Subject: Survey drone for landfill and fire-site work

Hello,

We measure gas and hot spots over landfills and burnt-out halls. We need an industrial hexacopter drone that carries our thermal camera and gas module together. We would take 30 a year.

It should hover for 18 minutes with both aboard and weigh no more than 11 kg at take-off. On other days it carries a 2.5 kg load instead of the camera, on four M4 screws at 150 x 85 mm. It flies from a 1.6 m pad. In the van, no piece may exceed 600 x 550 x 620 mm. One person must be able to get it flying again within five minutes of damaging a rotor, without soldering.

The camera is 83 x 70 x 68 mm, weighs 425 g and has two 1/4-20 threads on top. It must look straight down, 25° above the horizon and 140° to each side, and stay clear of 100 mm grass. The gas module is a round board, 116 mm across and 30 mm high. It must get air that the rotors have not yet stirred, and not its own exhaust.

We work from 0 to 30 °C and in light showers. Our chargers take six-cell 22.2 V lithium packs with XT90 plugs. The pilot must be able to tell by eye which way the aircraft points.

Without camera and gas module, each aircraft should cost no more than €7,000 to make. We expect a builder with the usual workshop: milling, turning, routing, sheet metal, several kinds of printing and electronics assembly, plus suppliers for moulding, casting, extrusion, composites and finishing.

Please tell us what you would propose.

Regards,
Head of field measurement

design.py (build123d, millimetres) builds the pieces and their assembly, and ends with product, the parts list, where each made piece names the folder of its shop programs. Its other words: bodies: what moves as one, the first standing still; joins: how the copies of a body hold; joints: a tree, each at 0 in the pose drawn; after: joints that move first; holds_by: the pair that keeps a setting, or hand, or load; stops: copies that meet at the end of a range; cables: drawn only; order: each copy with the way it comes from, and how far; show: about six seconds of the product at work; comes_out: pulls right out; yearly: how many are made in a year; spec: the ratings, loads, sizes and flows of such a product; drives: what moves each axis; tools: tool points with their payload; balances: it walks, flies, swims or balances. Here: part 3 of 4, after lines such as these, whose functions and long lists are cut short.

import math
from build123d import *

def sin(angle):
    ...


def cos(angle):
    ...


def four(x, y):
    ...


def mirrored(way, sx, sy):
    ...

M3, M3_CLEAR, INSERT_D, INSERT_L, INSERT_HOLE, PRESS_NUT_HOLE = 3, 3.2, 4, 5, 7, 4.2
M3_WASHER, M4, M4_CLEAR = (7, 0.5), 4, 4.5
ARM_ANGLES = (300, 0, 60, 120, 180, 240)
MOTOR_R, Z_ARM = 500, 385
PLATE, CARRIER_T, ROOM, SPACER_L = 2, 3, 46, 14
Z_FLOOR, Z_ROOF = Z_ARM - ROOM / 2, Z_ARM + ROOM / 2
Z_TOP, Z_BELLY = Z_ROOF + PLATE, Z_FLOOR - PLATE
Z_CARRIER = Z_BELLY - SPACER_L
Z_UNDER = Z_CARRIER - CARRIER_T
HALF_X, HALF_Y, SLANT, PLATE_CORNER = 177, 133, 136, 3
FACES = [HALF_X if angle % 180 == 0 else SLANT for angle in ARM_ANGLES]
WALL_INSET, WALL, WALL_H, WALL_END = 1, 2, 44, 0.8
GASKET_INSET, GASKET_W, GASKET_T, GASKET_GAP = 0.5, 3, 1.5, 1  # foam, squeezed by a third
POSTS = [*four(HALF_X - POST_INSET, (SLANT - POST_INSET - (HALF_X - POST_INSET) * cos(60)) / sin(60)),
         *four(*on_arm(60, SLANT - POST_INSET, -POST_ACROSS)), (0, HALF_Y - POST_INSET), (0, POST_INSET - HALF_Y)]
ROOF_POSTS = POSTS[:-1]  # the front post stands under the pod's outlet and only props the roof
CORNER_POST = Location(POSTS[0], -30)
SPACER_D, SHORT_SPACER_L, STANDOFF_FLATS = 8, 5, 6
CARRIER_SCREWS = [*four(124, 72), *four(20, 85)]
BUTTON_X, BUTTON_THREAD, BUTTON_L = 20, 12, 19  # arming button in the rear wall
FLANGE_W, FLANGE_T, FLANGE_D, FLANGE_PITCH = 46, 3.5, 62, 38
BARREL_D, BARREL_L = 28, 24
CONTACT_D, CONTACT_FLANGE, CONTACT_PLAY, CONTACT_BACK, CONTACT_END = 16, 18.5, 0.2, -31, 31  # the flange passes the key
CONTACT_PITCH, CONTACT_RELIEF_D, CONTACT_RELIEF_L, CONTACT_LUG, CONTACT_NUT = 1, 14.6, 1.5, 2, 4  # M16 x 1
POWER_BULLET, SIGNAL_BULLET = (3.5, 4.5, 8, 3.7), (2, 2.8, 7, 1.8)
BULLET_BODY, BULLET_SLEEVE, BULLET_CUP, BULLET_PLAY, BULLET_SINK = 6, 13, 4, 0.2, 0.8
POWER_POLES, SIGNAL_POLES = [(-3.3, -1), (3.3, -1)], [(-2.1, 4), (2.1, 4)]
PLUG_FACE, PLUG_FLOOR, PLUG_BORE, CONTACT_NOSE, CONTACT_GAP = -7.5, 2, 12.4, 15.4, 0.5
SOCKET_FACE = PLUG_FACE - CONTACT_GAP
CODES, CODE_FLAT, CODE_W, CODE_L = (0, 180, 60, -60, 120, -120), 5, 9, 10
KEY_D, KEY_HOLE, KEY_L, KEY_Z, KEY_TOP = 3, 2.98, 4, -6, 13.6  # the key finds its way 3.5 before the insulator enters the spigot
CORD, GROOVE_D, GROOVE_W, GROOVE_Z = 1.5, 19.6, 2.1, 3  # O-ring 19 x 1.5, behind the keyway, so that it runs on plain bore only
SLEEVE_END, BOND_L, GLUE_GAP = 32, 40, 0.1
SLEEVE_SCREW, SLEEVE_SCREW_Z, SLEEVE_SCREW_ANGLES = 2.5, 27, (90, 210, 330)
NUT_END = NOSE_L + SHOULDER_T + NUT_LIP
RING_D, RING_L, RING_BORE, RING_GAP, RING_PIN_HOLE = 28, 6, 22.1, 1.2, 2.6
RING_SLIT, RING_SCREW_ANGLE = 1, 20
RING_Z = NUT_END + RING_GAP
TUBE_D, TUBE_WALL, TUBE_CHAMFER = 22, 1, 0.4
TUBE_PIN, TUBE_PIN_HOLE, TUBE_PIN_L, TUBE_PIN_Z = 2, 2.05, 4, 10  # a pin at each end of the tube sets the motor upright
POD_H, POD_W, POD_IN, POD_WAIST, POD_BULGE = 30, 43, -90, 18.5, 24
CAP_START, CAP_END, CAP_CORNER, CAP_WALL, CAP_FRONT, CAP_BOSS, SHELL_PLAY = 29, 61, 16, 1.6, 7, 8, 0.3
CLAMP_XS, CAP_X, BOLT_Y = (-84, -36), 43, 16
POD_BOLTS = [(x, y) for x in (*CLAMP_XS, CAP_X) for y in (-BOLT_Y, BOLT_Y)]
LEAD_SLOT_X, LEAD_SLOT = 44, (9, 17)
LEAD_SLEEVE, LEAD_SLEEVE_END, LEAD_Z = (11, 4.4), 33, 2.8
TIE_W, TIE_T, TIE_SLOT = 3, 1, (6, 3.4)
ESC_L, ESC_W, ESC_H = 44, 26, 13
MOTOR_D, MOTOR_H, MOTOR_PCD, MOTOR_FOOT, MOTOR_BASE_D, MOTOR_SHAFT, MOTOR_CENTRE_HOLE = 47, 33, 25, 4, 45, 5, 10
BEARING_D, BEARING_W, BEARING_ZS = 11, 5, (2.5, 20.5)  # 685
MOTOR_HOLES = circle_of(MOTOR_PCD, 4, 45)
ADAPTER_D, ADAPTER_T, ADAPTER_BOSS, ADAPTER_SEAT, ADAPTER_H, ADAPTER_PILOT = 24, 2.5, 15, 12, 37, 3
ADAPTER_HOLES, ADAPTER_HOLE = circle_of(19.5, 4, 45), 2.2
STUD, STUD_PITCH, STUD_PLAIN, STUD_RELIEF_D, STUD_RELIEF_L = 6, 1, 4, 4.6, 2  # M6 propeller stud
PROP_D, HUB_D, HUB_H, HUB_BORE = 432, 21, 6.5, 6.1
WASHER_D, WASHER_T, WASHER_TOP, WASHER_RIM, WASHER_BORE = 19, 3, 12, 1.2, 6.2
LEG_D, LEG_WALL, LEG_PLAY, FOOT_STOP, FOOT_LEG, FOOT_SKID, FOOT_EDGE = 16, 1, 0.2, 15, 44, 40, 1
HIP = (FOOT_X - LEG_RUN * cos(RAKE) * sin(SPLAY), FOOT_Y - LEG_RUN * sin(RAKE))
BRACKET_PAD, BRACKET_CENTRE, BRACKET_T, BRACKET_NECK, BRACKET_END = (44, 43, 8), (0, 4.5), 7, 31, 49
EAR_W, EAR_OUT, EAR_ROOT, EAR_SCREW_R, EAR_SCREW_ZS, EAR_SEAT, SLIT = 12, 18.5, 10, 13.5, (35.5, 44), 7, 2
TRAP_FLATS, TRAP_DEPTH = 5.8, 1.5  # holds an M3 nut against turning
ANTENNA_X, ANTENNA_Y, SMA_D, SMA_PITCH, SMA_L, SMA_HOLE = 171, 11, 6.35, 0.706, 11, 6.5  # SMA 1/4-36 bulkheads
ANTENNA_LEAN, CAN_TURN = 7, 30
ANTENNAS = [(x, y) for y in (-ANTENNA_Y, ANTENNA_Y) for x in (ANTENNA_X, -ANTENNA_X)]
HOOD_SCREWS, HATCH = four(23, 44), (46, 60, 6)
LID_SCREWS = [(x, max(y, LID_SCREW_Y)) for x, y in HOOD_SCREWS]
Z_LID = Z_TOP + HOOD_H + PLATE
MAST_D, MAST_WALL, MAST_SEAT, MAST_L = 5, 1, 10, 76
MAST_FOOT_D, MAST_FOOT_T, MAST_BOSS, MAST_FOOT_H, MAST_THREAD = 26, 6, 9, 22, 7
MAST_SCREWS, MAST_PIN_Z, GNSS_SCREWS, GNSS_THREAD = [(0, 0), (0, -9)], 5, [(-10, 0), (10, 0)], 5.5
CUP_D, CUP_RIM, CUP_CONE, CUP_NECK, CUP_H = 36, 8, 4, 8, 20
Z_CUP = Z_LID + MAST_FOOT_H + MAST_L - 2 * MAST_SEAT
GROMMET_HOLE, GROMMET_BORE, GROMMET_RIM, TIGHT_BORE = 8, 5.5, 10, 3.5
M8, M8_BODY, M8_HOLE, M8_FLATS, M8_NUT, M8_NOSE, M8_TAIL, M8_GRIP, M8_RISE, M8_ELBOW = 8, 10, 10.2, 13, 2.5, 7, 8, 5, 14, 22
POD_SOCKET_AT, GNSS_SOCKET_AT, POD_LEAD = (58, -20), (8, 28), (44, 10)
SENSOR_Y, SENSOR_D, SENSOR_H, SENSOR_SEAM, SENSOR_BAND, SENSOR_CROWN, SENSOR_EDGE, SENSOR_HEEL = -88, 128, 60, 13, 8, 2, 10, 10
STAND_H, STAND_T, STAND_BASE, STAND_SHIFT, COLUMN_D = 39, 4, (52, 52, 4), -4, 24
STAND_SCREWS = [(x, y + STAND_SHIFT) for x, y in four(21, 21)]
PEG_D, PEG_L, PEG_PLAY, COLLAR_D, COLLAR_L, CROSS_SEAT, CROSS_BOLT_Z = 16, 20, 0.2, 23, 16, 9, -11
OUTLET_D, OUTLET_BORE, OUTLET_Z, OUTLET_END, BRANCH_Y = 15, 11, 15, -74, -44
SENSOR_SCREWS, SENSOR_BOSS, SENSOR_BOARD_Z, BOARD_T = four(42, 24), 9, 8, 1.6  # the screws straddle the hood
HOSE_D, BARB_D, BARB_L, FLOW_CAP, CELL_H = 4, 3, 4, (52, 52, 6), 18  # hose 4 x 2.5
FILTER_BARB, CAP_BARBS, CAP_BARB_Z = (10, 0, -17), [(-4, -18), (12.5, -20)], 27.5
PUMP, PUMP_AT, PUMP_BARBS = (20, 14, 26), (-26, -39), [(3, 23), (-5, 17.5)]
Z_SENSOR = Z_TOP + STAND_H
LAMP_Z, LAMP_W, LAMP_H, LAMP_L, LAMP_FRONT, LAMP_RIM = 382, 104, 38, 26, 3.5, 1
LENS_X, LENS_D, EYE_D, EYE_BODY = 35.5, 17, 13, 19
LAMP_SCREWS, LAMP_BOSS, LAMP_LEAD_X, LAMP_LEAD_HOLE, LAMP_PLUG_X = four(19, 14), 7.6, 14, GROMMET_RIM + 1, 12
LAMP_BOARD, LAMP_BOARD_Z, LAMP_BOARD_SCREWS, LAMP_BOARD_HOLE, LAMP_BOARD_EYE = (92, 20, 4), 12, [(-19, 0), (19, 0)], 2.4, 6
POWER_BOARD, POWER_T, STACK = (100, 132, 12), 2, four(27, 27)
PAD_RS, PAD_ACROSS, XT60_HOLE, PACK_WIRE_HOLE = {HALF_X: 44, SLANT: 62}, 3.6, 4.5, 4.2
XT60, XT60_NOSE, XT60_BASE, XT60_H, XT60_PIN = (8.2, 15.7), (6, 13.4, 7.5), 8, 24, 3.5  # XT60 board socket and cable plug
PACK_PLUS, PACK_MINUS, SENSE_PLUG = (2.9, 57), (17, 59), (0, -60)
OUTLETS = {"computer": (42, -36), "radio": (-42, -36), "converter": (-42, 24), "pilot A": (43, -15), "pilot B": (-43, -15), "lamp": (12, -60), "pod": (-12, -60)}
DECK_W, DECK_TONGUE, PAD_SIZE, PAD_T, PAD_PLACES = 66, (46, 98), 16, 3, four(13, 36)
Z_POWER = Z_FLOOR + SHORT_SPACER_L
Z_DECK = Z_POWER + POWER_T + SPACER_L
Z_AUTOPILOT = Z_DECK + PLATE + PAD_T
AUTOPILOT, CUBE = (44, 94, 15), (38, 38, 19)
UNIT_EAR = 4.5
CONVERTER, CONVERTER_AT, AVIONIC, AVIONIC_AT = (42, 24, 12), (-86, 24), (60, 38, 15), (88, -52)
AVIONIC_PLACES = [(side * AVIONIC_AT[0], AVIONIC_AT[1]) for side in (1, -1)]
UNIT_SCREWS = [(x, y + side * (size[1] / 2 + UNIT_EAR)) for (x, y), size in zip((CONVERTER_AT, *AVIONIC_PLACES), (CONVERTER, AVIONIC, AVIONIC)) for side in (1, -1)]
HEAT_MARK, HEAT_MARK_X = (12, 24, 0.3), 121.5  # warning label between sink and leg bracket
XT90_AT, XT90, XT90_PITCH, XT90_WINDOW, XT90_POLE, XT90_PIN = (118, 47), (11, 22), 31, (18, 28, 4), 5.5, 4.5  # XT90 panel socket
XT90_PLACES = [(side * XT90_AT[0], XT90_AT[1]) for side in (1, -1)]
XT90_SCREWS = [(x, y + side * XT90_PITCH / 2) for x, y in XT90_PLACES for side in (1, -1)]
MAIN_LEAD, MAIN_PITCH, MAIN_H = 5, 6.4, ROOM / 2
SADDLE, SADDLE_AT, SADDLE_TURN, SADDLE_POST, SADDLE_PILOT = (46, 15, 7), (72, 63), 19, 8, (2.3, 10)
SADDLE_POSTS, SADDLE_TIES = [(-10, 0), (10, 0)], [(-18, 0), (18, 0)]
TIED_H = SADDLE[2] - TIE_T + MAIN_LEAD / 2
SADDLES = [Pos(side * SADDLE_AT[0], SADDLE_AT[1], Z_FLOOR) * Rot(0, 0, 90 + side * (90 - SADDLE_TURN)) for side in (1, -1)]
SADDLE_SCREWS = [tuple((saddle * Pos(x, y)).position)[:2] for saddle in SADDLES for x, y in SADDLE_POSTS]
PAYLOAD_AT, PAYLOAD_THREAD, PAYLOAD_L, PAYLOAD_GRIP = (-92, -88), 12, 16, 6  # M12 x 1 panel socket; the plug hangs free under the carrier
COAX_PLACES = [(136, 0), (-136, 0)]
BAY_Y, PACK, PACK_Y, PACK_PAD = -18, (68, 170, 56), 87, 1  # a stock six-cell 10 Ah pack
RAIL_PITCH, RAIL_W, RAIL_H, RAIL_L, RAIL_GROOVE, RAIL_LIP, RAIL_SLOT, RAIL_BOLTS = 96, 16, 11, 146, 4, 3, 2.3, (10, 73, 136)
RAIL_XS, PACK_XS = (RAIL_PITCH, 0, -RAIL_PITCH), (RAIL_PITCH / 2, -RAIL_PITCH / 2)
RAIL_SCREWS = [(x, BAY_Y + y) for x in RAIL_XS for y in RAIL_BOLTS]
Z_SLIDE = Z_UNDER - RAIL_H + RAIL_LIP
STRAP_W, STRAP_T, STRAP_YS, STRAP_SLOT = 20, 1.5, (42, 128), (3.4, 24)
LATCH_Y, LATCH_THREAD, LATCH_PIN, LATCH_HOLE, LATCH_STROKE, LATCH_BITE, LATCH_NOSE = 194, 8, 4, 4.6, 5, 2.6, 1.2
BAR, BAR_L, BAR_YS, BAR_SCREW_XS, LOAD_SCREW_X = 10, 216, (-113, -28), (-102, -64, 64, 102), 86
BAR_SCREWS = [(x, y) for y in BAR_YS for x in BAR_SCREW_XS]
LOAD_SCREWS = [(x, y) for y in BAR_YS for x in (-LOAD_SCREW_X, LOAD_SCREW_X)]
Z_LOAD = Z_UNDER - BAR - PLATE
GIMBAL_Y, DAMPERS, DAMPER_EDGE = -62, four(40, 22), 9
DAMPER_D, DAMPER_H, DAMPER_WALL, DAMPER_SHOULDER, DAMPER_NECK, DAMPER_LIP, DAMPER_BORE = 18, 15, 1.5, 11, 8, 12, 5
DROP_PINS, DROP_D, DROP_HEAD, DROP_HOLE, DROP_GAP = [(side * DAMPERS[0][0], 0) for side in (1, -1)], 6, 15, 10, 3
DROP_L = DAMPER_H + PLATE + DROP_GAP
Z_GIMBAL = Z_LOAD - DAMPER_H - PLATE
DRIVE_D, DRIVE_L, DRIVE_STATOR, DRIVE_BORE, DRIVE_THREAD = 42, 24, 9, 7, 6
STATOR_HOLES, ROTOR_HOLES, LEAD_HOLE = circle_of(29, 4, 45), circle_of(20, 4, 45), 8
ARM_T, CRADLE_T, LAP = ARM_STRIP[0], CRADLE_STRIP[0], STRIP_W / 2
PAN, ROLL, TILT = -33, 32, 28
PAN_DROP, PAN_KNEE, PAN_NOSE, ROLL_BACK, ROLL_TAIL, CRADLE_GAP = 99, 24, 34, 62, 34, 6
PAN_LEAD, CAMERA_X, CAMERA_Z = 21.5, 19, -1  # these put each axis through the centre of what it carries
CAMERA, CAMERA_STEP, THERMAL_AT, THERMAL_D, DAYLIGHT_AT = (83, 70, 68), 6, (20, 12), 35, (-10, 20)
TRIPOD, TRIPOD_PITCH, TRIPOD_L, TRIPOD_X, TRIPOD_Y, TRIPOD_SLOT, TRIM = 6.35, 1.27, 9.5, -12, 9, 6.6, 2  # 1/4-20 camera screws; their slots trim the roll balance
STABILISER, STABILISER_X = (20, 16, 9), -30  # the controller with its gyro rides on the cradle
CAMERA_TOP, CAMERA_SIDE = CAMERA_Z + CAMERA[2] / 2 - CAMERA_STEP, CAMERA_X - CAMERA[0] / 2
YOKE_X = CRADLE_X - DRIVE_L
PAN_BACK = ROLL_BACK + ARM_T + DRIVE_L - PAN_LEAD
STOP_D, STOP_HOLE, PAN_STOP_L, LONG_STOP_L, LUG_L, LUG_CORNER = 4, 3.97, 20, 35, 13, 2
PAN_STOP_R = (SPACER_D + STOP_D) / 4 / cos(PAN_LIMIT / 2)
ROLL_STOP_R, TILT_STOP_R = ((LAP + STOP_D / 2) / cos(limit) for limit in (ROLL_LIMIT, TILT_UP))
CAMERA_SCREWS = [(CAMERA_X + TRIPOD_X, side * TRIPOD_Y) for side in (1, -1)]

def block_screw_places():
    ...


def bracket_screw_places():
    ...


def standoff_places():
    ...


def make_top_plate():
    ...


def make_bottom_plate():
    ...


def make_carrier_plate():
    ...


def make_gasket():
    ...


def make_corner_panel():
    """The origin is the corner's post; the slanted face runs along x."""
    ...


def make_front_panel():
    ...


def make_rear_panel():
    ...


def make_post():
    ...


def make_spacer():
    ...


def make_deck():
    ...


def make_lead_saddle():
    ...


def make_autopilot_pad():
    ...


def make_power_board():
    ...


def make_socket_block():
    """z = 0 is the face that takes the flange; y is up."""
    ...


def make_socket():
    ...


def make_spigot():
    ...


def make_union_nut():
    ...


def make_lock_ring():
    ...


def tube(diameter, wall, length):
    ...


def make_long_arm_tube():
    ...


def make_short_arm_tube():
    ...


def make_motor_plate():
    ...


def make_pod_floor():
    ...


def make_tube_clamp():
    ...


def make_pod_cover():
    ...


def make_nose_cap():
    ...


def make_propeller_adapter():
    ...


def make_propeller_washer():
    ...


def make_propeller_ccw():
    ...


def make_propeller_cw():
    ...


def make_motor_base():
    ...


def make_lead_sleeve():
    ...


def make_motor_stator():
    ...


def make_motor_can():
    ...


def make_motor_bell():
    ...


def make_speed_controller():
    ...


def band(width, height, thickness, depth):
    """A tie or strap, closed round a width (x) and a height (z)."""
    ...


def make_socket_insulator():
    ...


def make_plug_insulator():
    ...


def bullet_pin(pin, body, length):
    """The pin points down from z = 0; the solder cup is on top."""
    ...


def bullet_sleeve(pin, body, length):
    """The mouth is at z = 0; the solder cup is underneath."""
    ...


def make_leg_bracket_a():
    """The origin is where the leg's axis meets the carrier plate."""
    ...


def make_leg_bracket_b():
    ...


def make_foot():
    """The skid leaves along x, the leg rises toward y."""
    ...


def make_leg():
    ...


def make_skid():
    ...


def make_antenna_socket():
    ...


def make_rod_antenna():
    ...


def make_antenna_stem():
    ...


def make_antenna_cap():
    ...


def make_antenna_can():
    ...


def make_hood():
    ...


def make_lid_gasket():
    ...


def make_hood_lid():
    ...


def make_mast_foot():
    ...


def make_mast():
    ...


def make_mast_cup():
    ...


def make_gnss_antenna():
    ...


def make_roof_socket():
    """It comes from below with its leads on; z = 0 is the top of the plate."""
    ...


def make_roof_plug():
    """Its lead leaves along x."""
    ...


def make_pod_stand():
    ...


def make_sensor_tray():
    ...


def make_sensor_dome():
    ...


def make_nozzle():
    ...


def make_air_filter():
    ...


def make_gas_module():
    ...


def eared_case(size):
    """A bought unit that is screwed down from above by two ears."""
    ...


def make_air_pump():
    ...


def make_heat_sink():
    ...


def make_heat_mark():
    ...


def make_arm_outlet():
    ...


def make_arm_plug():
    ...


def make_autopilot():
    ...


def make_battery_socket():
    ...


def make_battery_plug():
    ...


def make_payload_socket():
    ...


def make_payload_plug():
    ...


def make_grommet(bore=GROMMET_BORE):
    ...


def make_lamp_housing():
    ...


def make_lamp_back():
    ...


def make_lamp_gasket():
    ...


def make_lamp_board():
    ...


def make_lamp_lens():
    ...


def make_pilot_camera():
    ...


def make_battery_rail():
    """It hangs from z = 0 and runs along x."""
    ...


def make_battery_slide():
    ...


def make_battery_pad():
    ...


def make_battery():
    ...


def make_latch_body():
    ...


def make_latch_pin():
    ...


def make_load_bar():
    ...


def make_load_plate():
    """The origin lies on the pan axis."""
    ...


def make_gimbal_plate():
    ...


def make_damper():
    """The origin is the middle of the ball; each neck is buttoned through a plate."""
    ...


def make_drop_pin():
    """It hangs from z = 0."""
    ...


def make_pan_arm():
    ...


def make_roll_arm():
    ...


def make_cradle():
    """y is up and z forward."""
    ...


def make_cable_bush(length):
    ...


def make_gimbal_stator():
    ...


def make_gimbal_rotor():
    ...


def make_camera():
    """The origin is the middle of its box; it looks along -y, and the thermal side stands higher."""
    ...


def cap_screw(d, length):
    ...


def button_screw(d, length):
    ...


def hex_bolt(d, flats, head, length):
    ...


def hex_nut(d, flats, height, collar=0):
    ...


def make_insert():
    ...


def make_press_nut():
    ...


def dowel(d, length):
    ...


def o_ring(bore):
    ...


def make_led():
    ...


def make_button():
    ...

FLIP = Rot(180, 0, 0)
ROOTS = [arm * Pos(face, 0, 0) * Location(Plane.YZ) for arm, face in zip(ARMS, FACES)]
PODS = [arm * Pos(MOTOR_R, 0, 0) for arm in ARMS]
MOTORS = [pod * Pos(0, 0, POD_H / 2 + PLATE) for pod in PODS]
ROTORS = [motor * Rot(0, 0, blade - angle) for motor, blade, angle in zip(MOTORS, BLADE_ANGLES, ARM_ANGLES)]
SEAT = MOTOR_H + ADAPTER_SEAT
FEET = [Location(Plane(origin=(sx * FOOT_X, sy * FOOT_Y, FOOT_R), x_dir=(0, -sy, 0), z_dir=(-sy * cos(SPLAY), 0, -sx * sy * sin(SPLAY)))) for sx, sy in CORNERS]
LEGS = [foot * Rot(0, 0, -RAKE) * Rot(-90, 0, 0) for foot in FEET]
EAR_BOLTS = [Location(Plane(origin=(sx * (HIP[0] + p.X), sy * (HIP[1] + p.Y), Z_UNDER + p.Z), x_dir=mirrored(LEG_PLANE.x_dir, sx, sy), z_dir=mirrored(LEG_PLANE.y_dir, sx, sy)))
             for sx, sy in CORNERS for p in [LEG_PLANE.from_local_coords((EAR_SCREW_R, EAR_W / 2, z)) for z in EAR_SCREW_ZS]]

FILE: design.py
WHIPS = [Pos(x, y, Z_UNDER - 2.2) * Rot(0, 0, 90 - math.copysign(90 - (CAN_TURN if y > 0 else 0), x)) for x, y in ANTENNAS]
CANS = [whip * Pos(0, 0, -11) * Rot(0, -ANTENNA_LEAN, 0) * Pos(0, 0, -100) for whip in WHIPS[2:]]
SENSOR = Pos(0, SENSOR_Y, Z_SENSOR)
LAMP = Pos(0, WALL_INSET - HALF_Y, LAMP_Z) * Location(Plane.XZ)
SLIDES = [Pos(x, BAY_Y, Z_SLIDE) for x in PACK_XS]
CODED = [root * Rot(0, 0, code) for root, code in zip(ROOTS, CODES)]
ARM_OUTLETS = [Rot(0, 0, angle) * Pos(PAD_RS[face], 0, Z_POWER + POWER_T) for angle, face in zip(ARM_ANGLES, FACES)]
MOUNT = Pos(0, GIMBAL_Y, 0)
PAN_BASE = MOUNT * Pos(0, 0, Z_GIMBAL - DRIVE_L - PAN_DROP)
PAN_FRAME = PAN_BASE * Rot(0, 0, PAN)
ROLL_BASE = PAN_FRAME * Pos(0, -PAN_LEAD, 0)
ROLL_FRAME = ROLL_BASE * Rot(0, -ROLL, 0)
TILT_FRAME = ROLL_FRAME * Rot(-TILT, 0, 0)
DRIVE_MOUNTS = [Pos(0, 0, PAN_DROP + DRIVE_L) * FLIP, Pos(0, PAN_LEAD + PAN_BACK, 0) * Rot(90, 0, 0), Pos(YOKE_X, 0, 0) * Rot(0, 90, 0)]
STATORS = [frame * mount for frame, mount in zip((PAN_BASE, ROLL_BASE, ROLL_FRAME), DRIVE_MOUNTS)]
DRIVEN = [frame * mount for frame, mount in zip((PAN_FRAME, ROLL_FRAME, TILT_FRAME), DRIVE_MOUNTS)]
STOPS = [PAN_FRAME * Pos(0, -PAN_STOP_R, PAN_DROP - ARM_T), STATORS[1] * Pos(0, ROLL_STOP_R, -ARM_T), STATORS[2] * Pos(0, TILT_STOP_R, -ARM_T)]
STOP_POST = Pos(0, GIMBAL_Y + PAN_STOP_R, Z_GIMBAL)
CAMERA_AT = TILT_FRAME * Pos(CAMERA_X, 0, CAMERA_Z)
STABILISER_AT = TILT_FRAME * Pos(CAMERA_X + STABILISER_X, 0, CAMERA_TOP + CRADLE_T)
THERMAL = CAMERA_AT * Pos(THERMAL_AT[0], -CAMERA[1] / 2, THERMAL_AT[1]) * Rot(90, 0, 0)
STABILISER_HOLES = [(0, side * (STABILISER[1] / 2 + UNIT_EAR)) for side in (1, -1)]
ROOF_SOCKETS = [Pos(*POD_SOCKET_AT, Z_TOP) * Rot(0, 0, -90), Pos(*GNSS_SOCKET_AT, Z_LID) * Rot(0, 0, 180)]

ROOF_PLUGS = [socket * Pos(0, 0, M8_NOSE) for socket in ROOF_SOCKETS]


def at(places, z, frame=Location(), turn=Location()):
    return [frame * Pos(x, y, z) * turn for x, y in places]


def copies(piece, places):
    return [place * piece for place in places]


def radial(angle, radius, z):
    return Rot(0, 0, angle) * Pos(radius, 0, z) * Rot(0, 90, 0)


if __name__ == "__main__":
    m3 = {length: cap_screw(3, length) for length in (5, 6, 8, 10, 12, 16, 20, 30, 40)}
    lock_nut, insert, small_screw = hex_nut(3, 5.5, 2.4, 1.6), make_insert(), button_screw(SLEEVE_SCREW, 4)
    corner_panel, cover, nose_cap = make_corner_panel(), make_pod_cover(), make_nose_cap()
    washer = tube(M3_WASHER[0], (M3_WASHER[0] - M3_CLEAR) / 2, M3_WASHER[1])
    bracket_a, bracket_b, tube_pin = make_leg_bracket_a(), make_leg_bracket_b(), dowel(TUBE_PIN, TUBE_PIN_L)
    panel_places = [Pos(0, 0, Z_ARM) * Rot(*turn) * CORNER_POST for turn in ((0, 0, 0), (0, 180, 0), (0, 0, 180), (180, 0, 0))]
    assembly = Compound(children=[
        Pos(0, 0, Z_BELLY) * make_bottom_plate(),  # Bottom plate-1
        Pos(0, 0, Z_ROOF) * make_top_plate(),  # Top plate-1
        Pos(0, 0, Z_UNDER) * make_carrier_plate(),  # Carrier plate-1
        *copies(make_gasket(), [Pos(0, 0, Z_FLOOR), Pos(0, 0, Z_ROOF - GASKET_T)]),  # Gasket
        *copies(corner_panel, panel_places[2:]),  # Front corner panel
        *copies(corner_panel, panel_places[:2]),  # Rear corner panel
        Pos(0, 0, Z_ARM) * make_front_panel(),  # Front panel-1
        Pos(0, 0, Z_ARM) * make_rear_panel(),  # Rear panel-1
        Pos(BUTTON_X, HALF_Y - WALL_INSET, Z_ARM) * Rot(-90, 0, 0) * make_button(),  # Arming button-1
        Pos(BUTTON_X, HALF_Y - WALL_INSET - WALL, Z_ARM) * Rot(90, 0, 0) * hex_nut(BUTTON_THREAD, 14, 2),  # Button nut-1
        *copies(make_post(), at(POSTS, Z_FLOOR)),  # Post
        *copies(m3[8], at(ROOF_POSTS + block_screw_places(), Z_TOP)),  # Top screw
        *copies(m3[8], at(POSTS + block_screw_places(), Z_BELLY, turn=FLIP)),  # Bottom screw
        *copies(hex_nut(M3, STANDOFF_FLATS, SPACER_L), at(standoff_places(), Z_CARRIER)),  # Standoff
        *copies(m3[8], at(standoff_places(), Z_FLOOR)),  # Standoff screw
        *copies(m3[8], at(CARRIER_SCREWS, Z_UNDER, turn=FLIP)),  # Carrier bolt
        *copies(make_spacer(), [*at(STACK, Z_POWER + POWER_T), STOP_POST * FLIP]),  # Spacer

        *copies(hex_nut(M3, 5.5, SHORT_SPACER_L), at(STACK, Z_FLOOR)),  # Short spacer
        Pos(0, 0, Z_POWER) * make_power_board(),  # Power board-1
        *copies(make_arm_outlet(), ARM_OUTLETS),  # Arm outlet
        *copies(make_arm_plug(), ARM_OUTLETS),  # Arm plug
        Pos(0, 0, Z_DECK) * make_deck(),  # Deck-1
        *copies(hex_bolt(M3, 5.5, 2, 30), at(STACK, Z_BELLY, turn=FLIP)),  # Stack bolt
        *copies(lock_nut, at(STACK, Z_DECK + PLATE)),  # Stack nut
        *copies(make_autopilot_pad(), at(PAD_PLACES, Z_DECK + PLATE)),  # Controller pad
        Pos(0, 0, Z_AUTOPILOT) * make_autopilot(),  # Flight controller-1
        Pos(*CONVERTER_AT, Z_FLOOR) * eared_case(CONVERTER),  # Payload converter-1
        Pos(*AVIONIC_PLACES[0], Z_FLOOR) * eared_case(AVIONIC),  # Computer-1
        Pos(*AVIONIC_PLACES[1], Z_FLOOR) * eared_case(AVIONIC),  # Radio-1
        *copies(make_heat_sink(), at(AVIONIC_PLACES, Z_FLOOR)),  # Heat sink
        *copies(make_heat_mark(), at([(side * HEAT_MARK_X, AVIONIC_AT[1]) for side in (1, -1)], Z_UNDER, turn=FLIP)),  # Heat mark
        *copies(make_press_nut(), at(UNIT_SCREWS, Z_BELLY, turn=FLIP)),  # Unit nut
        *copies(m3[6], at(UNIT_SCREWS, Z_FLOOR + PLATE)),  # Unit screw
        *copies(m3[6], at(XT90_SCREWS, Z_BELLY, turn=FLIP)),  # Socket screw
        *copies(make_battery_socket(), at(XT90_PLACES, Z_FLOOR)),  # Battery socket
        *copies(make_battery_plug(), at(XT90_PLACES, Z_FLOOR - 12)),  # Battery plug
        *copies(make_lead_saddle(), SADDLES),  # Lead saddle
        *copies(button_screw(2.9, 9.5), at(SADDLE_SCREWS, Z_BELLY, turn=FLIP)),  # Saddle screw
        *copies(band(SADDLE[1], TIED_H, TIE_T, TIE_W), [place for saddle in SADDLES for place in at(SADDLE_TIES, MAIN_H + (MAIN_LEAD - TIED_H) / 2, saddle, Rot(0, 0, 90))]),  # Lead tie
        Pos(*PAYLOAD_AT, Z_CARRIER) * make_payload_socket(),  # Payload socket-1
        Pos(*PAYLOAD_AT, Z_UNDER) * FLIP * hex_nut(PAYLOAD_THREAD, 15, 3),  # Payload socket nut-1
        Pos(*PAYLOAD_AT, Z_CARRIER - PAYLOAD_L + PAYLOAD_GRIP) * make_payload_plug(),  # Payload plug-1
        *copies(make_grommet(), at(COAX_PLACES + [PAYLOAD_AT], Z_BELLY) + at([(LAMP_LEAD_X, 0)], 0, LAMP)),  # Grommet
        ROOF_SOCKETS[0] * make_roof_socket(),  # Pod socket-1
        ROOF_SOCKETS[1] * make_roof_socket(),  # Navigation socket-1
        *copies(hex_nut(M8_BODY, M8_FLATS, M8_NUT), ROOF_SOCKETS),  # Roof socket nut
        ROOF_PLUGS[0] * make_roof_plug(),  # Pod plug-1
        ROOF_PLUGS[1] * make_roof_plug(),  # Navigation plug-1

        *copies(make_socket_block(), [root * Pos(0, 0, -FLANGE_T) for root in ROOTS]),  # Socket block
        *copies(make_socket(), ROOTS),  # Socket
        *copies(m3[8], [place for root in ROOTS for place in at(four(FLANGE_PITCH / 2, FLANGE_PITCH / 2), 0, root)]),  # Flange screw
        *copies(make_socket_insulator(), CODED),  # Socket insulator
        *copies(bullet_sleeve(*POWER_BULLET[:3]), [place for coded in CODED for place in at(POWER_POLES, SOCKET_FACE - BULLET_SINK, coded)]),  # Power sleeve
        *copies(bullet_sleeve(*SIGNAL_BULLET[:3]), [place for coded in CODED for place in at(SIGNAL_POLES, SOCKET_FACE - BULLET_SINK, coded)]),  # Signal sleeve
        *copies(hex_nut(CONTACT_D, 19, CONTACT_NUT), [root * Pos(0, 0, -BARREL_L) * FLIP for root in ROOTS]),  # Contact nut
        *copies(make_spigot(), ROOTS),  # Spigot
        *copies(dowel(KEY_D, KEY_L), [root * radial(90, KEY_TOP - KEY_L, KEY_Z) for root in ROOTS]),  # Key
        *copies(o_ring(19), [root * Pos(0, 0, GROOVE_Z + GROOVE_W / 2) for root in ROOTS]),  # Spigot seal
        *copies(make_plug_insulator(), CODED),  # Plug insulator
        *copies(bullet_pin(*POWER_BULLET[:3]), [place for coded in CODED for place in at(POWER_POLES, PLUG_FACE, coded)]),  # Power pin
        *copies(bullet_pin(*SIGNAL_BULLET[:3]), [place for coded in CODED for place in at(SIGNAL_POLES, PLUG_FACE, coded)]),  # Signal pin
        *copies(small_screw, [root * radial(angle, TUBE_D / 2, SLEEVE_SCREW_Z) for root in ROOTS for angle in SLEEVE_SCREW_ANGLES]),  # Sleeve screw
        *copies(make_union_nut(), ROOTS),  # Union nut
        *copies(o_ring(TUBE_D), [root * Pos(0, 0, NUT_END + RING_GAP / 2) for root in ROOTS]),  # Nut brake
        *copies(make_lock_ring(), [root * Pos(0, 0, RING_Z) * Rot(0, 0, 90 - RING_SCREW_ANGLE) for root in ROOTS]),  # Lock ring
        *copies(small_screw, [root * radial(90, RING_D / 2, RING_Z + RING_L / 2) for root in ROOTS]),  # Ring screw
        *copies(make_long_arm_tube(), [root * Pos(0, 0, SLEEVE_END) for root, face in zip(ROOTS, FACES) if face == SLANT]),  # Long arm tube
        *copies(make_short_arm_tube(), [root * Pos(0, 0, SLEEVE_END) for root, face in zip(ROOTS, FACES) if face == HALF_X]),  # Short arm tube
        *copies(tube_pin, [root * radial(270, TUBE_D / 2 - TUBE_PIN_L, SLEEVE_END + TUBE_PIN_Z) for root in ROOTS]),  # Spigot pin
        *copies(tube_pin, [pod * Pos(CLAMP_XS[1], 0, TUBE_D / 2 - TUBE_WALL) for pod in PODS]),  # Clamp pin

        *copies(make_tube_clamp(), [pod * Pos(x, 0, 0) * Location(Plane.YZ) for pod in PODS for x in CLAMP_XS]),  # Tube clamp
        *copies(make_motor_plate(), [pod * Pos(0, 0, POD_H / 2) for pod in PODS]),  # Motor plate
        *copies(make_pod_floor(), [pod * Pos(0, 0, -POD_H / 2 - PLATE) for pod in PODS]),  # Pod floor
        *copies(cover, [PODS[0], PODS[5]]),  # White pod cover
        *copies(cover, [PODS[1]]),  # Red pod cover
        *copies(cover, [PODS[2], PODS[3]]),  # Orange pod cover
        *copies(cover, [PODS[4]]),  # Green pod cover
        *copies(nose_cap, [PODS[0], PODS[5]]),  # White nose cap
        *copies(nose_cap, [PODS[1]]),  # Red nose cap
        *copies(nose_cap, [PODS[2], PODS[3]]),  # Orange nose cap
        *copies(nose_cap, [PODS[4]]),  # Green nose cap
        *copies(make_led(), [pod * Pos(CAP_END - CAP_FRONT - 1, 0, 0) * Rot(0, 90, 0) for pod in PODS]),  # Position light
        *copies(m3[40], [place for motor in MOTORS for place in at(POD_BOLTS, 0, motor)]),  # Pod bolt
        *copies(lock_nut, [place for pod in PODS for place in at(POD_BOLTS, -POD_H / 2 - PLATE, pod, FLIP)]),  # Pod nut
        *copies(make_speed_controller(), [pod * Pos(0, 0, -POD_H / 2) for pod in PODS]),  # Speed controller
        *copies(band(ESC_W, ESC_H + PLATE, TIE_T, TIE_W), [pod * Pos(0, 0, (ESC_H - POD_H - PLATE) / 2) * Rot(0, 0, 90) for pod in PODS]),  # Cable tie

        *copies(make_motor_base(), MOTORS),  # Motor base
        *copies(make_lead_sleeve(), MOTORS),  # Lead sleeve
        *copies(make_motor_stator(), MOTORS),  # Motor stator
        *copies(tube(BEARING_D, (BEARING_D - MOTOR_SHAFT) / 2 - 0.01, BEARING_W), [motor * Pos(0, 0, z) for motor in MOTORS for z in BEARING_ZS]),  # Motor bearing
        *copies(make_motor_bell(), ROTORS),  # Motor bell
        *copies(make_motor_can(), ROTORS),  # Motor can
        *copies(m3[6], [place for motor in MOTORS for place in at(MOTOR_HOLES, -PLATE, motor, FLIP)]),  # Motor screw
        *copies(make_propeller_adapter(), [rotor * Pos(0, 0, MOTOR_H) for rotor in ROTORS]),  # Propeller adapter
        *copies(cap_screw(2, 6), [place for rotor in ROTORS for place in at(ADAPTER_HOLES, MOTOR_H + ADAPTER_T, rotor)]),  # Adapter screw
        *copies(make_propeller_cw(), [rotor * Pos(0, 0, SEAT + HUB_H / 2) for rotor in ROTORS[0::2]]),  # Propeller CW
        *copies(make_propeller_ccw(), [rotor * Pos(0, 0, SEAT + HUB_H / 2) for rotor in ROTORS[1::2]]),  # Propeller CCW
        *copies(make_propeller_washer(), [rotor * Pos(0, 0, SEAT + HUB_H) for rotor in ROTORS]),  # Propeller washer
        *copies(hex_nut(STUD, 10, 5.2, 1.8), [rotor * Pos(0, 0, SEAT + HUB_H + WASHER_T) for rotor in ROTORS]),  # Propeller nut

        Pos(*HIP, Z_UNDER) * bracket_a,  # Rear leg bracket A-1
        Rot(0, 0, 180) * Pos(HIP[0], -HIP[1], Z_UNDER) * bracket_b,  # Rear leg bracket B-1
        Rot(0, 0, 180) * Pos(*HIP, Z_UNDER) * bracket_a,  # Leg bracket A-1
        Pos(HIP[0], -HIP[1], Z_UNDER) * bracket_b,  # Leg bracket B-1
        *copies(washer, at(bracket_screw_places(), Z_UNDER - BRACKET_T, turn=FLIP)),  # Bracket washer
        *copies(m3[16], at(bracket_screw_places(), Z_UNDER - BRACKET_T - M3_WASHER[1], turn=FLIP)),  # Bracket screw
        *copies(m3[16], EAR_BOLTS),  # Leg clamp bolt
        *copies(lock_nut, [bolt * Pos(0, 0, TRAP_DEPTH - EAR_W) * FLIP for bolt in EAR_BOLTS]),  # Leg clamp nut
        *copies(make_leg(), [leg * Pos(0, 0, FOOT_STOP) for leg in LEGS]),  # Leg
        *copies(make_foot(), FEET),  # Foot
        *copies(make_skid(), [foot * Pos(FOOT_STOP, 0, 0) * Rot(0, 90, 0) for foot in FEET[:2]]),  # Skid
        *copies(make_antenna_socket(), at(ANTENNAS, Z_CARRIER)),  # Antenna socket
        *copies(hex_nut(SMA_D, 8, 2), at(ANTENNAS, Z_UNDER, turn=FLIP)),  # Antenna nut
        *copies(make_rod_antenna(), WHIPS[:2]),  # Rod antenna
        *copies(make_antenna_stem(), WHIPS[2:]),  # Antenna stem
        *copies(make_antenna_cap(), CANS),  # Antenna cap
        *copies(make_antenna_can(), CANS),  # Antenna can

        Pos(0, 0, Z_TOP) * make_hood(),  # Hood-1
        Pos(0, 0, Z_LID - PLATE) * make_hood_lid(),  # Hood lid-1
        Pos(0, 0, Z_LID - PLATE - GASKET_T) * make_lid_gasket(),  # Lid gasket-1
        *copies(insert, at(LID_SCREWS, Z_LID - PLATE) + at(HOOD_SCREWS, Z_TOP, turn=FLIP)),  # Hood insert
        *copies(m3[8], at(LID_SCREWS, Z_LID) + at(HOOD_SCREWS, Z_ROOF, turn=FLIP)),  # Hood screw
        Pos(0, 0, Z_LID) * make_mast_foot(),  # Mast foot-1
        *copies(m3[8], at(MAST_SCREWS, Z_LID - PLATE, turn=FLIP)),  # Mast screw
        Pos(0, 0, Z_LID + MAST_FOOT_H - MAST_SEAT) * make_mast(),  # Mast-1
        Pos(0, 0, Z_CUP) * make_mast_cup(),  # Mast cup-1
        Pos(0, 0, Z_CUP + CUP_H) * make_gnss_antenna(),  # Navigation antenna-1
        *copies(tube_pin, [radial(90, MAST_BOSS / 2 - TUBE_PIN_L, Z_LID + MAST_FOOT_H - MAST_SEAT + MAST_PIN_Z), radial(90, CUP_NECK / 2 - TUBE_PIN_L, Z_CUP + MAST_SEAT - MAST_PIN_Z)]),  # Mast pin
        *copies(button_screw(3, 16), at(GNSS_SCREWS, Z_CUP + CUP_H - CUP_RIM - CUP_CONE, turn=FLIP)),  # Antenna screw

        Pos(0, SENSOR_Y, Z_TOP) * make_pod_stand(),  # Pod stand-1
        *copies(make_press_nut(), at(STAND_SCREWS, Z_ROOF, Pos(0, SENSOR_Y, 0), FLIP)),  # Press nut
        *copies(button_screw(3, 8), at(STAND_SCREWS, Z_TOP + STAND_T, Pos(0, SENSOR_Y, 0))),  # Stand screw
        *copies(washer, [SENSOR * radial(angle, COLUMN_D / 2, CROSS_BOLT_Z) for angle in (180, 0)]),  # Cross washer
        SENSOR * radial(180, COLUMN_D / 2 + M3_WASHER[1], CROSS_BOLT_Z) * m3[30],  # Cross bolt-1
        SENSOR * radial(0, COLUMN_D / 2 + M3_WASHER[1], CROSS_BOLT_Z) * lock_nut,  # Cross nut-1
        SENSOR * make_sensor_tray(),  # Sensor tray-1
        SENSOR * Pos(*POD_LEAD, 0) * make_grommet(TIGHT_BORE),  # Pod grommet-1
        SENSOR * make_sensor_dome(),  # Sensor dome-1
        *copies(insert, at(SENSOR_SCREWS, SENSOR_BOARD_Z + BOARD_T, SENSOR, FLIP)),  # Dome insert
        *copies(m3[12], at(SENSOR_SCREWS, 3.5, SENSOR, FLIP)),  # Dome screw
        SENSOR * Pos(0, 0, SENSOR_H) * make_nozzle(),  # Nozzle-1
        SENSOR * Pos(0, 0, SENSOR_H - WALL) * make_air_filter(),  # Air filter-1
        SENSOR * Pos(0, 0, SENSOR_BOARD_Z) * make_gas_module(),  # Gas module-1
        SENSOR * Pos(*PUMP_AT, SENSOR_BOARD_Z + BOARD_T) * make_air_pump(),  # Air pump-1

        LAMP * make_lamp_housing(),  # Lamp housing-1
        LAMP * make_lamp_back(),  # Lamp back-1
        LAMP * Pos(0, 0, PLATE) * make_lamp_gasket(),  # Lamp gasket-1
        *copies(insert, at(LAMP_SCREWS, PLATE, LAMP, FLIP)),  # Lamp insert
        *copies(m3[10], at(LAMP_SCREWS, -WALL, LAMP, FLIP)),  # Lamp screw
        LAMP * Pos(0, 0, LAMP_BOARD_Z) * make_lamp_board(),  # Lamp board-1
        *copies(button_screw(2.2, 6.5), at(LAMP_BOARD_SCREWS, LAMP_BOARD_Z, LAMP, FLIP)),  # Lamp board screw
        *copies(make_lamp_lens(), at([(-LENS_X, 0), (LENS_X, 0)], LAMP_BOARD_Z + BOARD_T, LAMP)),  # Lamp lens
        LAMP * Pos(0, 0, LAMP_L - LAMP_FRONT) * make_pilot_camera(),  # Pilot camera-1

        *copies(make_battery_rail(), [Pos(x, BAY_Y, Z_UNDER) * Rot(0, 0, 90) for x in RAIL_XS]),  # Battery rail
        *copies(m3[20], at(RAIL_SCREWS, Z_UNDER - RAIL_H, turn=FLIP)),  # Rail bolt
        *copies(lock_nut, at(RAIL_SCREWS, Z_CARRIER)),  # Rail nut
        *copies(make_battery_slide(), SLIDES),  # Battery slide
        *copies(make_battery_pad(), [slide * Pos(0, PACK_Y, -PACK_PAD) for slide in SLIDES]),  # Battery pad
        *copies(make_battery(), [slide * Pos(0, PACK_Y, -PACK_PAD) for slide in SLIDES]),  # Battery
        *copies(band(PACK[0], PACK[2] + PACK_PAD + PLATE, STRAP_T, STRAP_W), [slide * Pos(0, y, (PLATE - PACK_PAD - PACK[2]) / 2) for slide in SLIDES for y in STRAP_YS]),  # Battery strap
        *copies(make_latch_body(), [slide * Pos(0, LATCH_Y, 0) for slide in SLIDES]),  # Latch body
        *copies(make_latch_pin(), [slide * Pos(0, LATCH_Y, 0) for slide in SLIDES]),  # Latch pin
        *copies(hex_nut(LATCH_THREAD, 13, 4), [slide * Pos(0, LATCH_Y, PLATE) for slide in SLIDES]),  # Latch nut

        *copies(make_load_bar(), [Pos(0, y, Z_UNDER) for y in BAR_YS]),  # Load bar
        *copies(button_screw(3, 8), at(BAR_SCREWS, Z_CARRIER)),  # Bar screw
        Pos(0, GIMBAL_Y, Z_LOAD) * make_load_plate(),  # Load plate-1
        *copies(m3[8], at(LOAD_SCREWS, Z_LOAD, turn=FLIP)),  # Load screw
        *copies(make_damper(), at(DAMPERS, Z_LOAD - DAMPER_H / 2, MOUNT)),  # Damper
        *copies(make_drop_pin(), at(DROP_PINS, Z_LOAD, MOUNT)),  # Drop pin
        *copies(m3[30], at(DROP_PINS, Z_LOAD - DROP_L - PLATE, MOUNT, FLIP)),  # Drop bolt
        *copies(lock_nut, at(DROP_PINS, Z_LOAD + PLATE, MOUNT)),  # Drop nut
        Pos(0, GIMBAL_Y, Z_GIMBAL) * make_gimbal_plate(),  # Gimbal plate-1
        Pos(0, GIMBAL_Y, Z_GIMBAL + PLATE) * make_cable_bush(PLATE),  # Plate bush-1
        *copies(make_gimbal_stator(), STATORS),  # Gimbal stator
        *copies(make_gimbal_rotor(), DRIVEN),  # Gimbal rotor
        *copies(m3[6], at(STATOR_HOLES, -PLATE, STATORS[0], FLIP)),  # Pan screw
        *copies(m3[10], [place for stator in STATORS[1:] for place in at(STATOR_HOLES, -ARM_T, stator, FLIP)]),  # Stator screw
        *copies(m3[10], [place for rotor in DRIVEN[:2] for place in at(ROTOR_HOLES, DRIVE_L + ARM_T, rotor)]),  # Rotor screw
        *copies(m3[8], at(ROTOR_HOLES, DRIVE_L + CRADLE_T, DRIVEN[2])),  # Cradle screw
        PAN_FRAME * Pos(0, 0, PAN_DROP) * Location(Plane.YZ) * make_pan_arm(),  # Pan arm-1
        ROLL_FRAME * make_roll_arm(),  # Roll arm-1
        TILT_FRAME * Location(Plane.XZ) * make_cradle(),  # Cradle-1
        STOPS[0] * dowel(STOP_D, PAN_STOP_L),  # Pan stop-1
        STOPS[1] * dowel(STOP_D, LONG_STOP_L),  # Roll stop-1
        STOPS[2] * dowel(STOP_D, LONG_STOP_L),  # Tilt stop-1
        STOP_POST * Pos(0, 0, -SPACER_L) * FLIP * m3[20],  # Stop bolt-1
        STOP_POST * Pos(0, 0, PLATE) * lock_nut,  # Stop nut-1
        *copies(make_cable_bush(ARM_T), [rotor * Pos(0, 0, DRIVE_L + ARM_T) for rotor in DRIVEN[:2]]),  # Rotor bush
        *copies(make_cable_bush(ARM_T), [stator * Pos(0, 0, -ARM_T) * FLIP for stator in STATORS[1:]]),  # Stator bush
        DRIVEN[2] * Pos(0, 0, DRIVE_L + CRADLE_T) * make_cable_bush(CRADLE_T),  # Cradle bush-1
        STABILISER_AT * eared_case(STABILISER),  # Gimbal controller-1
        *copies(m3[5], at(STABILISER_HOLES, PLATE, STABILISER_AT)),  # Controller screw
        CAMERA_AT * make_camera(),  # Camera-1

        THERMAL * tube(THERMAL_D, 2.5, 3),  # Lens ring-1
        *copies(button_screw(TRIPOD, TRIPOD_L), at(CAMERA_SCREWS, CAMERA_TOP + CRADLE_T, TILT_FRAME)),  # Camera screw
    ])


# ---------------------------------------------------------------- cables

WORLD = Location()
X, Y, Z = Vector(1, 0, 0), Vector(0, 1, 0), Vector(0, 0, 1)
RED, BLACK, GREY, HOSE = "red rubber", "black rubber", "grey rubber", "white rubber"


def spot(frame, point=(0, 0, 0)):
    return [round(v, 3) for v in (frame * Pos(*point)).position]


def heading(frame, way):
    return [round(v, 5) for v in ((frame * Pos(*way)).position - frame.position).normalized()]


def run(*points, frame=WORLD, body="frame"):
    return [[body, spot(frame, point), heading(frame, way)] for point, way in points]


def cable(d, finish, *runs):
    return {"d": d, "finish": finish, "through": [point for stretch in runs for point in stretch]}


def arch(d, finish, start, end, top, bend):
    """A lead that rises from one terminal, runs level, and drops onto another."""
    a, b = Vector(*start), Vector(*end)
    way = Vector(b.X - a.X, b.Y - a.Y, 0).normalized()
    high = [Vector(p.X, p.Y, top) for p in (a, b)]
    return cable(d, finish, run((a, Z), (high[0] - Z * bend, Z), (high[0] + way * bend, way), (high[1] - way * bend, way), (high[1] - Z * bend, -Z), (b, -Z)))


def pair(lead):
    """Plus and minus side by side along one way."""
    apart = 0.45 * lead["d"]
    return [{**lead, "finish": finish, "through": [[body, [round(v + side * apart, 3) for v in point], way] for body, point, way in lead["through"]]} for side, finish in ((1, RED), (-1, BLACK))]


Z_PADS, Z_PORT, ESC_Z = Z_POWER + POWER_T, Z_AUTOPILOT + 4, -POD_H / 2 + ESC_H
Z_CONVERTER, Z_AVIONIC, PORT_X = Z_FLOOR + CONVERTER[2], Z_FLOOR + AVIONIC[2], AUTOPILOT[0] / 2


def arm_cables(k):
    angle, root, coded, pod, face = ARM_ANGLES[k], ROOTS[k], CODED[k], PODS[k], FACES[k]
    half_way, plug, side, lead_z = root * Rot(0, 0, CODES[k] / 2), ARM_OUTLETS[k], math.copysign(1, cos(angle)), POD_H / 2 + PLATE + LEAD_Z
    inside = [(half_way, -75)] if face == HALF_X else []
    sleeve_cup = SOCKET_FACE - BULLET_SINK - BULLET_SLEEVE + BULLET_CUP

    def to_sleeve(x, y):
        return [point for frame, z in [*inside, (coded, CONTACT_BACK), (coded, sleeve_cup)] for point in run(((x, y, z), Z), frame=frame)]

    def from_pin(x, y):
        return (run(((x, y, PLUG_FACE + BULLET_BODY - BULLET_CUP), Z), ((x, y, SLEEVE_END + BOND_L), Z), frame=coded)
                + run(((x, y, 130), Z), frame=half_way) + run(((x, y, 190), Z), frame=root))

    leads = []
    for (x, y), pole, finish in zip(POWER_POLES, (-1, 1), (BLACK, RED)):
        across = pole * PAD_ACROSS
        leads += [cable(3.4, finish, run(((0, across, XT60_H), Z), ((10.5, across, XT60_H + 10.5), X), frame=plug), to_sleeve(x, y)),
                  cable(3.4, finish, from_pin(x, y), run(((-ESC_L / 2, x, ESC_Z - 3), X), frame=pod)),
                  cable(1, finish, run(((50.5, pole * 1.5, 0), Y * pole), ((46, pole * 6.4, 0), -X), ((ESC_L / 2, pole * 8, ESC_Z - 4), -X), frame=pod))]
    fore = math.copysign(1, sin(angle))
    port, lane, rise = (12, 12 * side, 0) if face == HALF_X else (38 * fore, -13 * side * fore, 5 + 5 * fore)  # at the rear, over the main leads
    for (x, y), apart in zip(SIGNAL_POLES, (-0.6, 0.6)):
        leads += [cable(1, GREY, run(((side * PORT_X, port + side * apart, Z_PORT), X * side)), run(((0, lane + apart, Z_PORT + rise - Z_PADS), X), frame=plug), to_sleeve(x, y)),
                  cable(1, GREY, from_pin(x, y), run(((-ESC_L / 2, apart, ESC_Z - 4), X), frame=pod))]
    return leads + [cable(2.4, BLACK, run(((ESC_L / 2, y, -9), X), ((LEAD_SLOT_X - 10, y, -9), X), ((LEAD_SLOT_X, y, 1), Z), ((LEAD_SLOT_X, y, lead_z - 8), Z),
                                          ((LEAD_SLOT_X - 8, y, lead_z), -X), ((LEAD_SLEEVE_END, y, lead_z), -X), frame=pod)) for y in (-2.6, 0, 2.6)]


def battery_cables(k):
    """From the pack to its plug, and from the socket along its saddle and under the rear arm's leads to the board."""
    side, (x, y), rear, leads, z, bend = (1, -1)[k], XT90_PLACES[k], BAY_Y + PACK_Y + PACK[1] / 2, [], Z_FLOOR + MAIN_H, 3 * MAIN_LEAD
    for pole, finish, pad, low, beyond, turn, down in ((-1, BLACK, PACK_MINUS, 298, 0, (27, 67.5, z + 0.5), Vector(-1, -0.5, -0.3)), (1, RED, PACK_PLUS, 306, 21, (10, 71.5, z), Vector(-0.5, -1, 0))):
        start, lane = Vector(x, y + pole * XT90_POLE, z), -side * pole * MAIN_PITCH / 2
        out = (Vector(*spot(SADDLES[k], (-SADDLE[0] / 2, lane, MAIN_H))) - start).normalized()
        leads += [cable(MAIN_LEAD, finish, run(((x - side * 42, rear, low), Y), ((x - side * 21, rear + 21, low), X * side), ((x, rear, low), -Y), body=f"battery {k + 1}"),
                        run(((x, start.Y + 19, low), -Y), ((x, start.Y, low + 19), Z), ((x, start.Y, Z_FLOOR - 36), Z))),
                  cable(MAIN_LEAD, finish, run((start - Z * bend, Z), (start + out * bend, out)),
                        run(((-SADDLE[0] / 2, lane, MAIN_H), X), ((SADDLE[0] / 2 + beyond, lane, MAIN_H), X), frame=SADDLES[k]),
                        run(((side * turn[0], *turn[1:]), mirrored(down, side, 1)), ((side * pad[0], pad[1], Z_PADS), -Z)))]
    return leads


def coax(k):
    x, y = ANTENNAS[k]
    side, lane, z = math.copysign(1, x), y / ANTENNA_Y, Z_FLOOR + 12
    hole = side * COAX_PLACES[0][0] + lane * 1.1
    start = (run(((-AVIONIC_AT[0] - AVIONIC[0] / 2, -42 + 2 * lane, z), -X), ((hole, -24, z), Y), ((hole, -9, z), Y)) if side < 0 else
             run(((AVIONIC[0] / 2 - AVIONIC_AT[0], -66 - lane, z), X), ((-36, -72 - lane, z), X), ((32, -72 - lane, z), X), ((60, -66 - lane, z + 7), X),
                 ((112, -60 - lane, z + 7), X), ((hole, -36, z + 2), Y), ((hole, -9, z), Y)))
    return cable(1.4, BLACK, start, run(((hole, 0, Z_FLOOR + 3), -Z), ((hole, 0, Z_BELLY - 2), -Z), ((hole + side * 8, y / 4, Z_CARRIER + 4), X * side), ((x - side * 4, y, Z_CARRIER + 4), X * side)))


def outlet(name):
    return (*OUTLETS[name], Z_PADS)


def roof_loop(lane):
    """From the pod's socket in a flat loop, which lets the roof lift 140 for a hand to reach the plugs."""
    x, y = POD_SOCKET_AT
    return run(((x, y + lane, Z_TOP - M8_TAIL), -Z), ((x + 5, y + lane, 397), X), ((122, y + lane, 397), X), ((134 + lane, y - 12, 397), -Y), ((122, y - 24 - lane, 397), -X), ((92, y - 24 - lane, 397), -X))


def payload_loop(lane):
    x, y = PAYLOAD_AT[0], PAYLOAD_AT[1] + lane
    return run(((x, y, Z_CARRIER - PAYLOAD_L + PAYLOAD_GRIP - 28), -Z), ((x, y, 278), -Z), ((x + 14, y, 264), X), ((x + 28, y + 2, 278), Z))


STATOR_MID, Z_SOCKET = DRIVE_STATOR / 2, Z_CARRIER + 6
Z_FILTER, Z_CAP_BARBS = SENSOR_H - WALL + FILTER_BARB[2], SENSOR_BOARD_Z + CAP_BARB_Z
PUMP_PORTS = [(PUMP_AT[0] + PUMP[0] / 2 + BARB_L, PUMP_AT[1] + y, SENSOR_BOARD_Z + BOARD_T + z) for y, z in PUMP_BARBS]
CABLES = [
    *[lead for k in range(6) for lead in arm_cables(k)],
    *[lead for k in range(2) for lead in battery_cables(k)],
    *[coax(k) for k in range(4)],
    # each unit has its own outlet on the power board, and the flight controller two
    *pair(arch(1.8, RED, outlet("converter"), (-72, CONVERTER_AT[1], Z_CONVERTER), 388, 9)),
    *[lead for side, name in ((1, "computer"), (-1, "radio")) for lead in pair(arch(1.4, RED, outlet(name), (side * 66, -44, Z_AVIONIC), 387, 7))],
    *[lead for side, (x, y, z) in ((1, outlet("pilot A")), (-1, outlet("pilot B")))
      for lead in pair(cable(1.2, RED, run(((x, y, z), Z), ((x, y, Z_PORT - 3), Z), ((x - side * 8, y, Z_PORT + 5), -X * side), ((side * PORT_X, y, Z_PORT + 5), -X * side))))],
    *[cable(2, GREY, run(((side * PORT_X, -20, Z_PORT), X * side), ((side * 62, -26, Z_PORT), X * side - Y * 0.5), ((side * 78, -38, Z_AVIONIC), -Z))) for side in (1, -1)],
    cable(1.6, GREY, run(((*SENSE_PLUG, Z_PADS), Z), ((*SENSE_PLUG, Z_PORT - 10), Z), ((0, -AUTOPILOT[1] / 2, Z_PORT), Y))),
    *[cable(1.2, finish, run(((12 + pin, AUTOPILOT[1] / 2, Z_PORT - 2), Y), ((12 + pin, 76, Z_PORT + 3), Y), ((BUTTON_X + pin, HALF_Y - WALL_INSET - BUTTON_L, Z_ARM), Y))) for pin, finish in ((-2, RED), (2, BLACK))],
    # the navigation antenna: its lead to the plug on the lid, and a loop in the hood that lets the roof lift 140
    cable(3.5, BLACK, run(((M8_ELBOW, 0, M8_RISE), X), frame=ROOF_PLUGS[1]), run(((-33, 25, 496), Z), ((-21, 21, 513), X + Z * 0.3), ((-9, 20, 529), Z), ((-9, 20, Z_CUP + CUP_H), Z))),
    cable(2, GREY, run(((*GNSS_SOCKET_AT, Z_LID - M8_TAIL), -Z), ((10, 21, 428), X * 0.3 - Y), ((14, -32, 428), -Y), ((0, -46, 428), -X), ((-14, -32, 428), Y), ((-14, 15, 428), Y),
                       ((-14, 24.5, 418), -Z), ((-14, 24.5, Z_AUTOPILOT + AUTOPILOT[2]), -Z))),
    # the lamp
    *pair(cable(1.2, RED, run((outlet("lamp"), Z), ((*OUTLETS["lamp"], Z_PADS + 8), Z), ((LAMP_LEAD_X - 1, -68, LAMP_Z + 3), -Y), ((LAMP_LEAD_X + 2, -104, LAMP_Z + 2), -Y)),
                run(((LAMP_LEAD_X + 1, 0.5, -4), Z), ((LAMP_LEAD_X + 1, 0.5, 4), Z), ((LAMP_PLUG_X, 0, LAMP_BOARD_Z), Z), frame=LAMP))),
    cable(1.4, BLACK, run(((-72, -62, Z_AVIONIC), Z), ((-65, -65, 384), X - Y * 0.4), ((-40, -76, 380), X), ((-2, -84, 380), X - Y * 0.5), ((LAMP_LEAD_X - 2, -106, LAMP_Z - 2), -Y)),
          run(((LAMP_LEAD_X - 1.5, -1, -4), Z), ((LAMP_LEAD_X - 1.5, -1, 2.5), Z), ((6, -0.5, 7), -X), ((0, 0, LAMP_BOARD_Z), Z), ((0, 0, LAMP_BOARD_Z + BOARD_T + 1), Z), frame=LAMP)),
    # the sensor pod: 12 V, and a serial lead that takes its readings to the computer and commands its pump
    *pair(cable(1.2, RED, roof_loop(-1.4), run(((40, -42, 398), -X), ((18, -53, 398), -X), ((-4, -55, 398), -X - Y * 0.4), ((*OUTLETS["pod"], 388), -Z), (outlet("pod"), -Z)))),
    cable(1.4, GREY, roof_loop(1.4), run(((72, -54, Z_AVIONIC), -Z))),
    cable(3.5, BLACK, run(((M8_ELBOW, 0, M8_RISE), X), frame=ROOF_PLUGS[0]), run(((53, 24, -19), -X * 0.5 - Y), ((*POD_LEAD, -3), Z), ((*POD_LEAD, SENSOR_BOARD_Z), Z), frame=SENSOR)),
    # the load socket: 12 V from its own converter
    *pair(arch(1.6, RED, (-92, 30, Z_CONVERTER), (PAYLOAD_AT[0] + 0.9, PAYLOAD_AT[1], Z_SOCKET), 397, 9)),
    arch(2, GREY, (-108, -60, Z_AVIONIC), (PAYLOAD_AT[0] - 1.4, PAYLOAD_AT[1] + 0.6, Z_SOCKET), 388, 8),
    # gimbal: power
    cable(2.4, BLACK, payload_loop(1.5), run(((-52, -32, 300), X - Y * 0.5 + Z), ((-20, -38, Z_GIMBAL - STATOR_MID), X), ((0, -DRIVE_D / 2, Z_GIMBAL - STATOR_MID), Y), frame=MOUNT)),
    cable(3.2, BLACK, payload_loop(-1.3), run(((-62, -34, 306), Z), ((-44, -39, Z_LOAD - 5), X), ((-14, -39, Z_LOAD - 5), X), ((0, -25, Z_LOAD - 5), Y), ((0, -10, Z_LOAD - 5), Y),
                                              ((0, 0, Z_GIMBAL + PLATE), -Z), frame=MOUNT),
          run(((0, 0, PAN_DROP - ARM_T), -Z), ((0, 10, PAN_DROP - 16), Y), ((10, 40, PAN_DROP - 34), X * 0.5 + Y - Z), ((33, PAN_BACK - STATOR_MID, 12), -Z),
              ((DRIVE_D / 2, PAN_BACK - STATOR_MID, 0), -X), frame=PAN_FRAME, body="pan")),
    cable(2.4, BLACK, run(((0, PAN_BACK - STATOR_MID, -DRIVE_D / 2), -Z), ((0, PAN_BACK + 8, -32), Y), ((0, PAN_BACK + 22, -15), Z), ((0, PAN_BACK + 8, 0), -Y), frame=PAN_FRAME, body="pan"),
          run(((0, ROLL_BACK, 0), -Y), ((-8, ROLL_BACK - 8, 0), -X), ((-24, ROLL_BACK - 8, 5), Z * 0.6 - X), ((YOKE_X + STATOR_MID, 26, 30), -Y), ((YOKE_X + STATOR_MID, 9, 30), -Y),
              ((YOKE_X + STATOR_MID, 0, DRIVE_D / 2), -Z), frame=ROLL_FRAME, body="roll")),
    cable(2.4, BLACK, run(((YOKE_X + STATOR_MID, 0, -DRIVE_D / 2), -Z), ((YOKE_X - 8, 0, -32), -X), ((YOKE_X - 22, 0, -15), Z), ((YOKE_X - 8, 0, 0), X), frame=ROLL_FRAME, body="roll"),
          run(((CAMERA_SIDE, 0, 0), X), frame=TILT_FRAME, body="tilt")),
    cable(1.4, BLACK, run(((7, STABILISER[1] / 2, 4), Y), ((7, 19, 4), Y), ((7, 27, -CRADLE_T), -Z), frame=STABILISER_AT, body="tilt")),
    # sample air: filter to cells, in a loop that lets the dome lift 100; cells to pump; pump to outlet
    cable(HOSE_D, HOSE, run(((*FILTER_BARB[:2], Z_FILTER), X), ((29, 19, Z_FILTER), Y), ((10, 38, Z_FILTER), -X), ((-10, 38, Z_FILTER), -X), ((-33, 15, Z_FILTER - 1), -Y), ((-33, 2, Z_FILTER - 2), -Y),
                            ((-13, CAP_BARBS[0][1], Z_CAP_BARBS), X), ((CAP_BARBS[0][0] - BARB_L, CAP_BARBS[0][1], Z_CAP_BARBS), X), frame=SENSOR)),
    cable(HOSE_D, HOSE, run(((CAP_BARBS[1][0], CAP_BARBS[1][1] - BARB_L, Z_CAP_BARBS), -Y), ((0, PUMP_PORTS[0][1], Z_CAP_BARBS - 1), -X), (PUMP_PORTS[0], -X), frame=SENSOR)),
    cable(HOSE_D, HOSE, run((PUMP_PORTS[1], X), ((0, BRANCH_Y, 15), -Z), ((0, BRANCH_Y, 0), -Z), frame=SENSOR)),
]
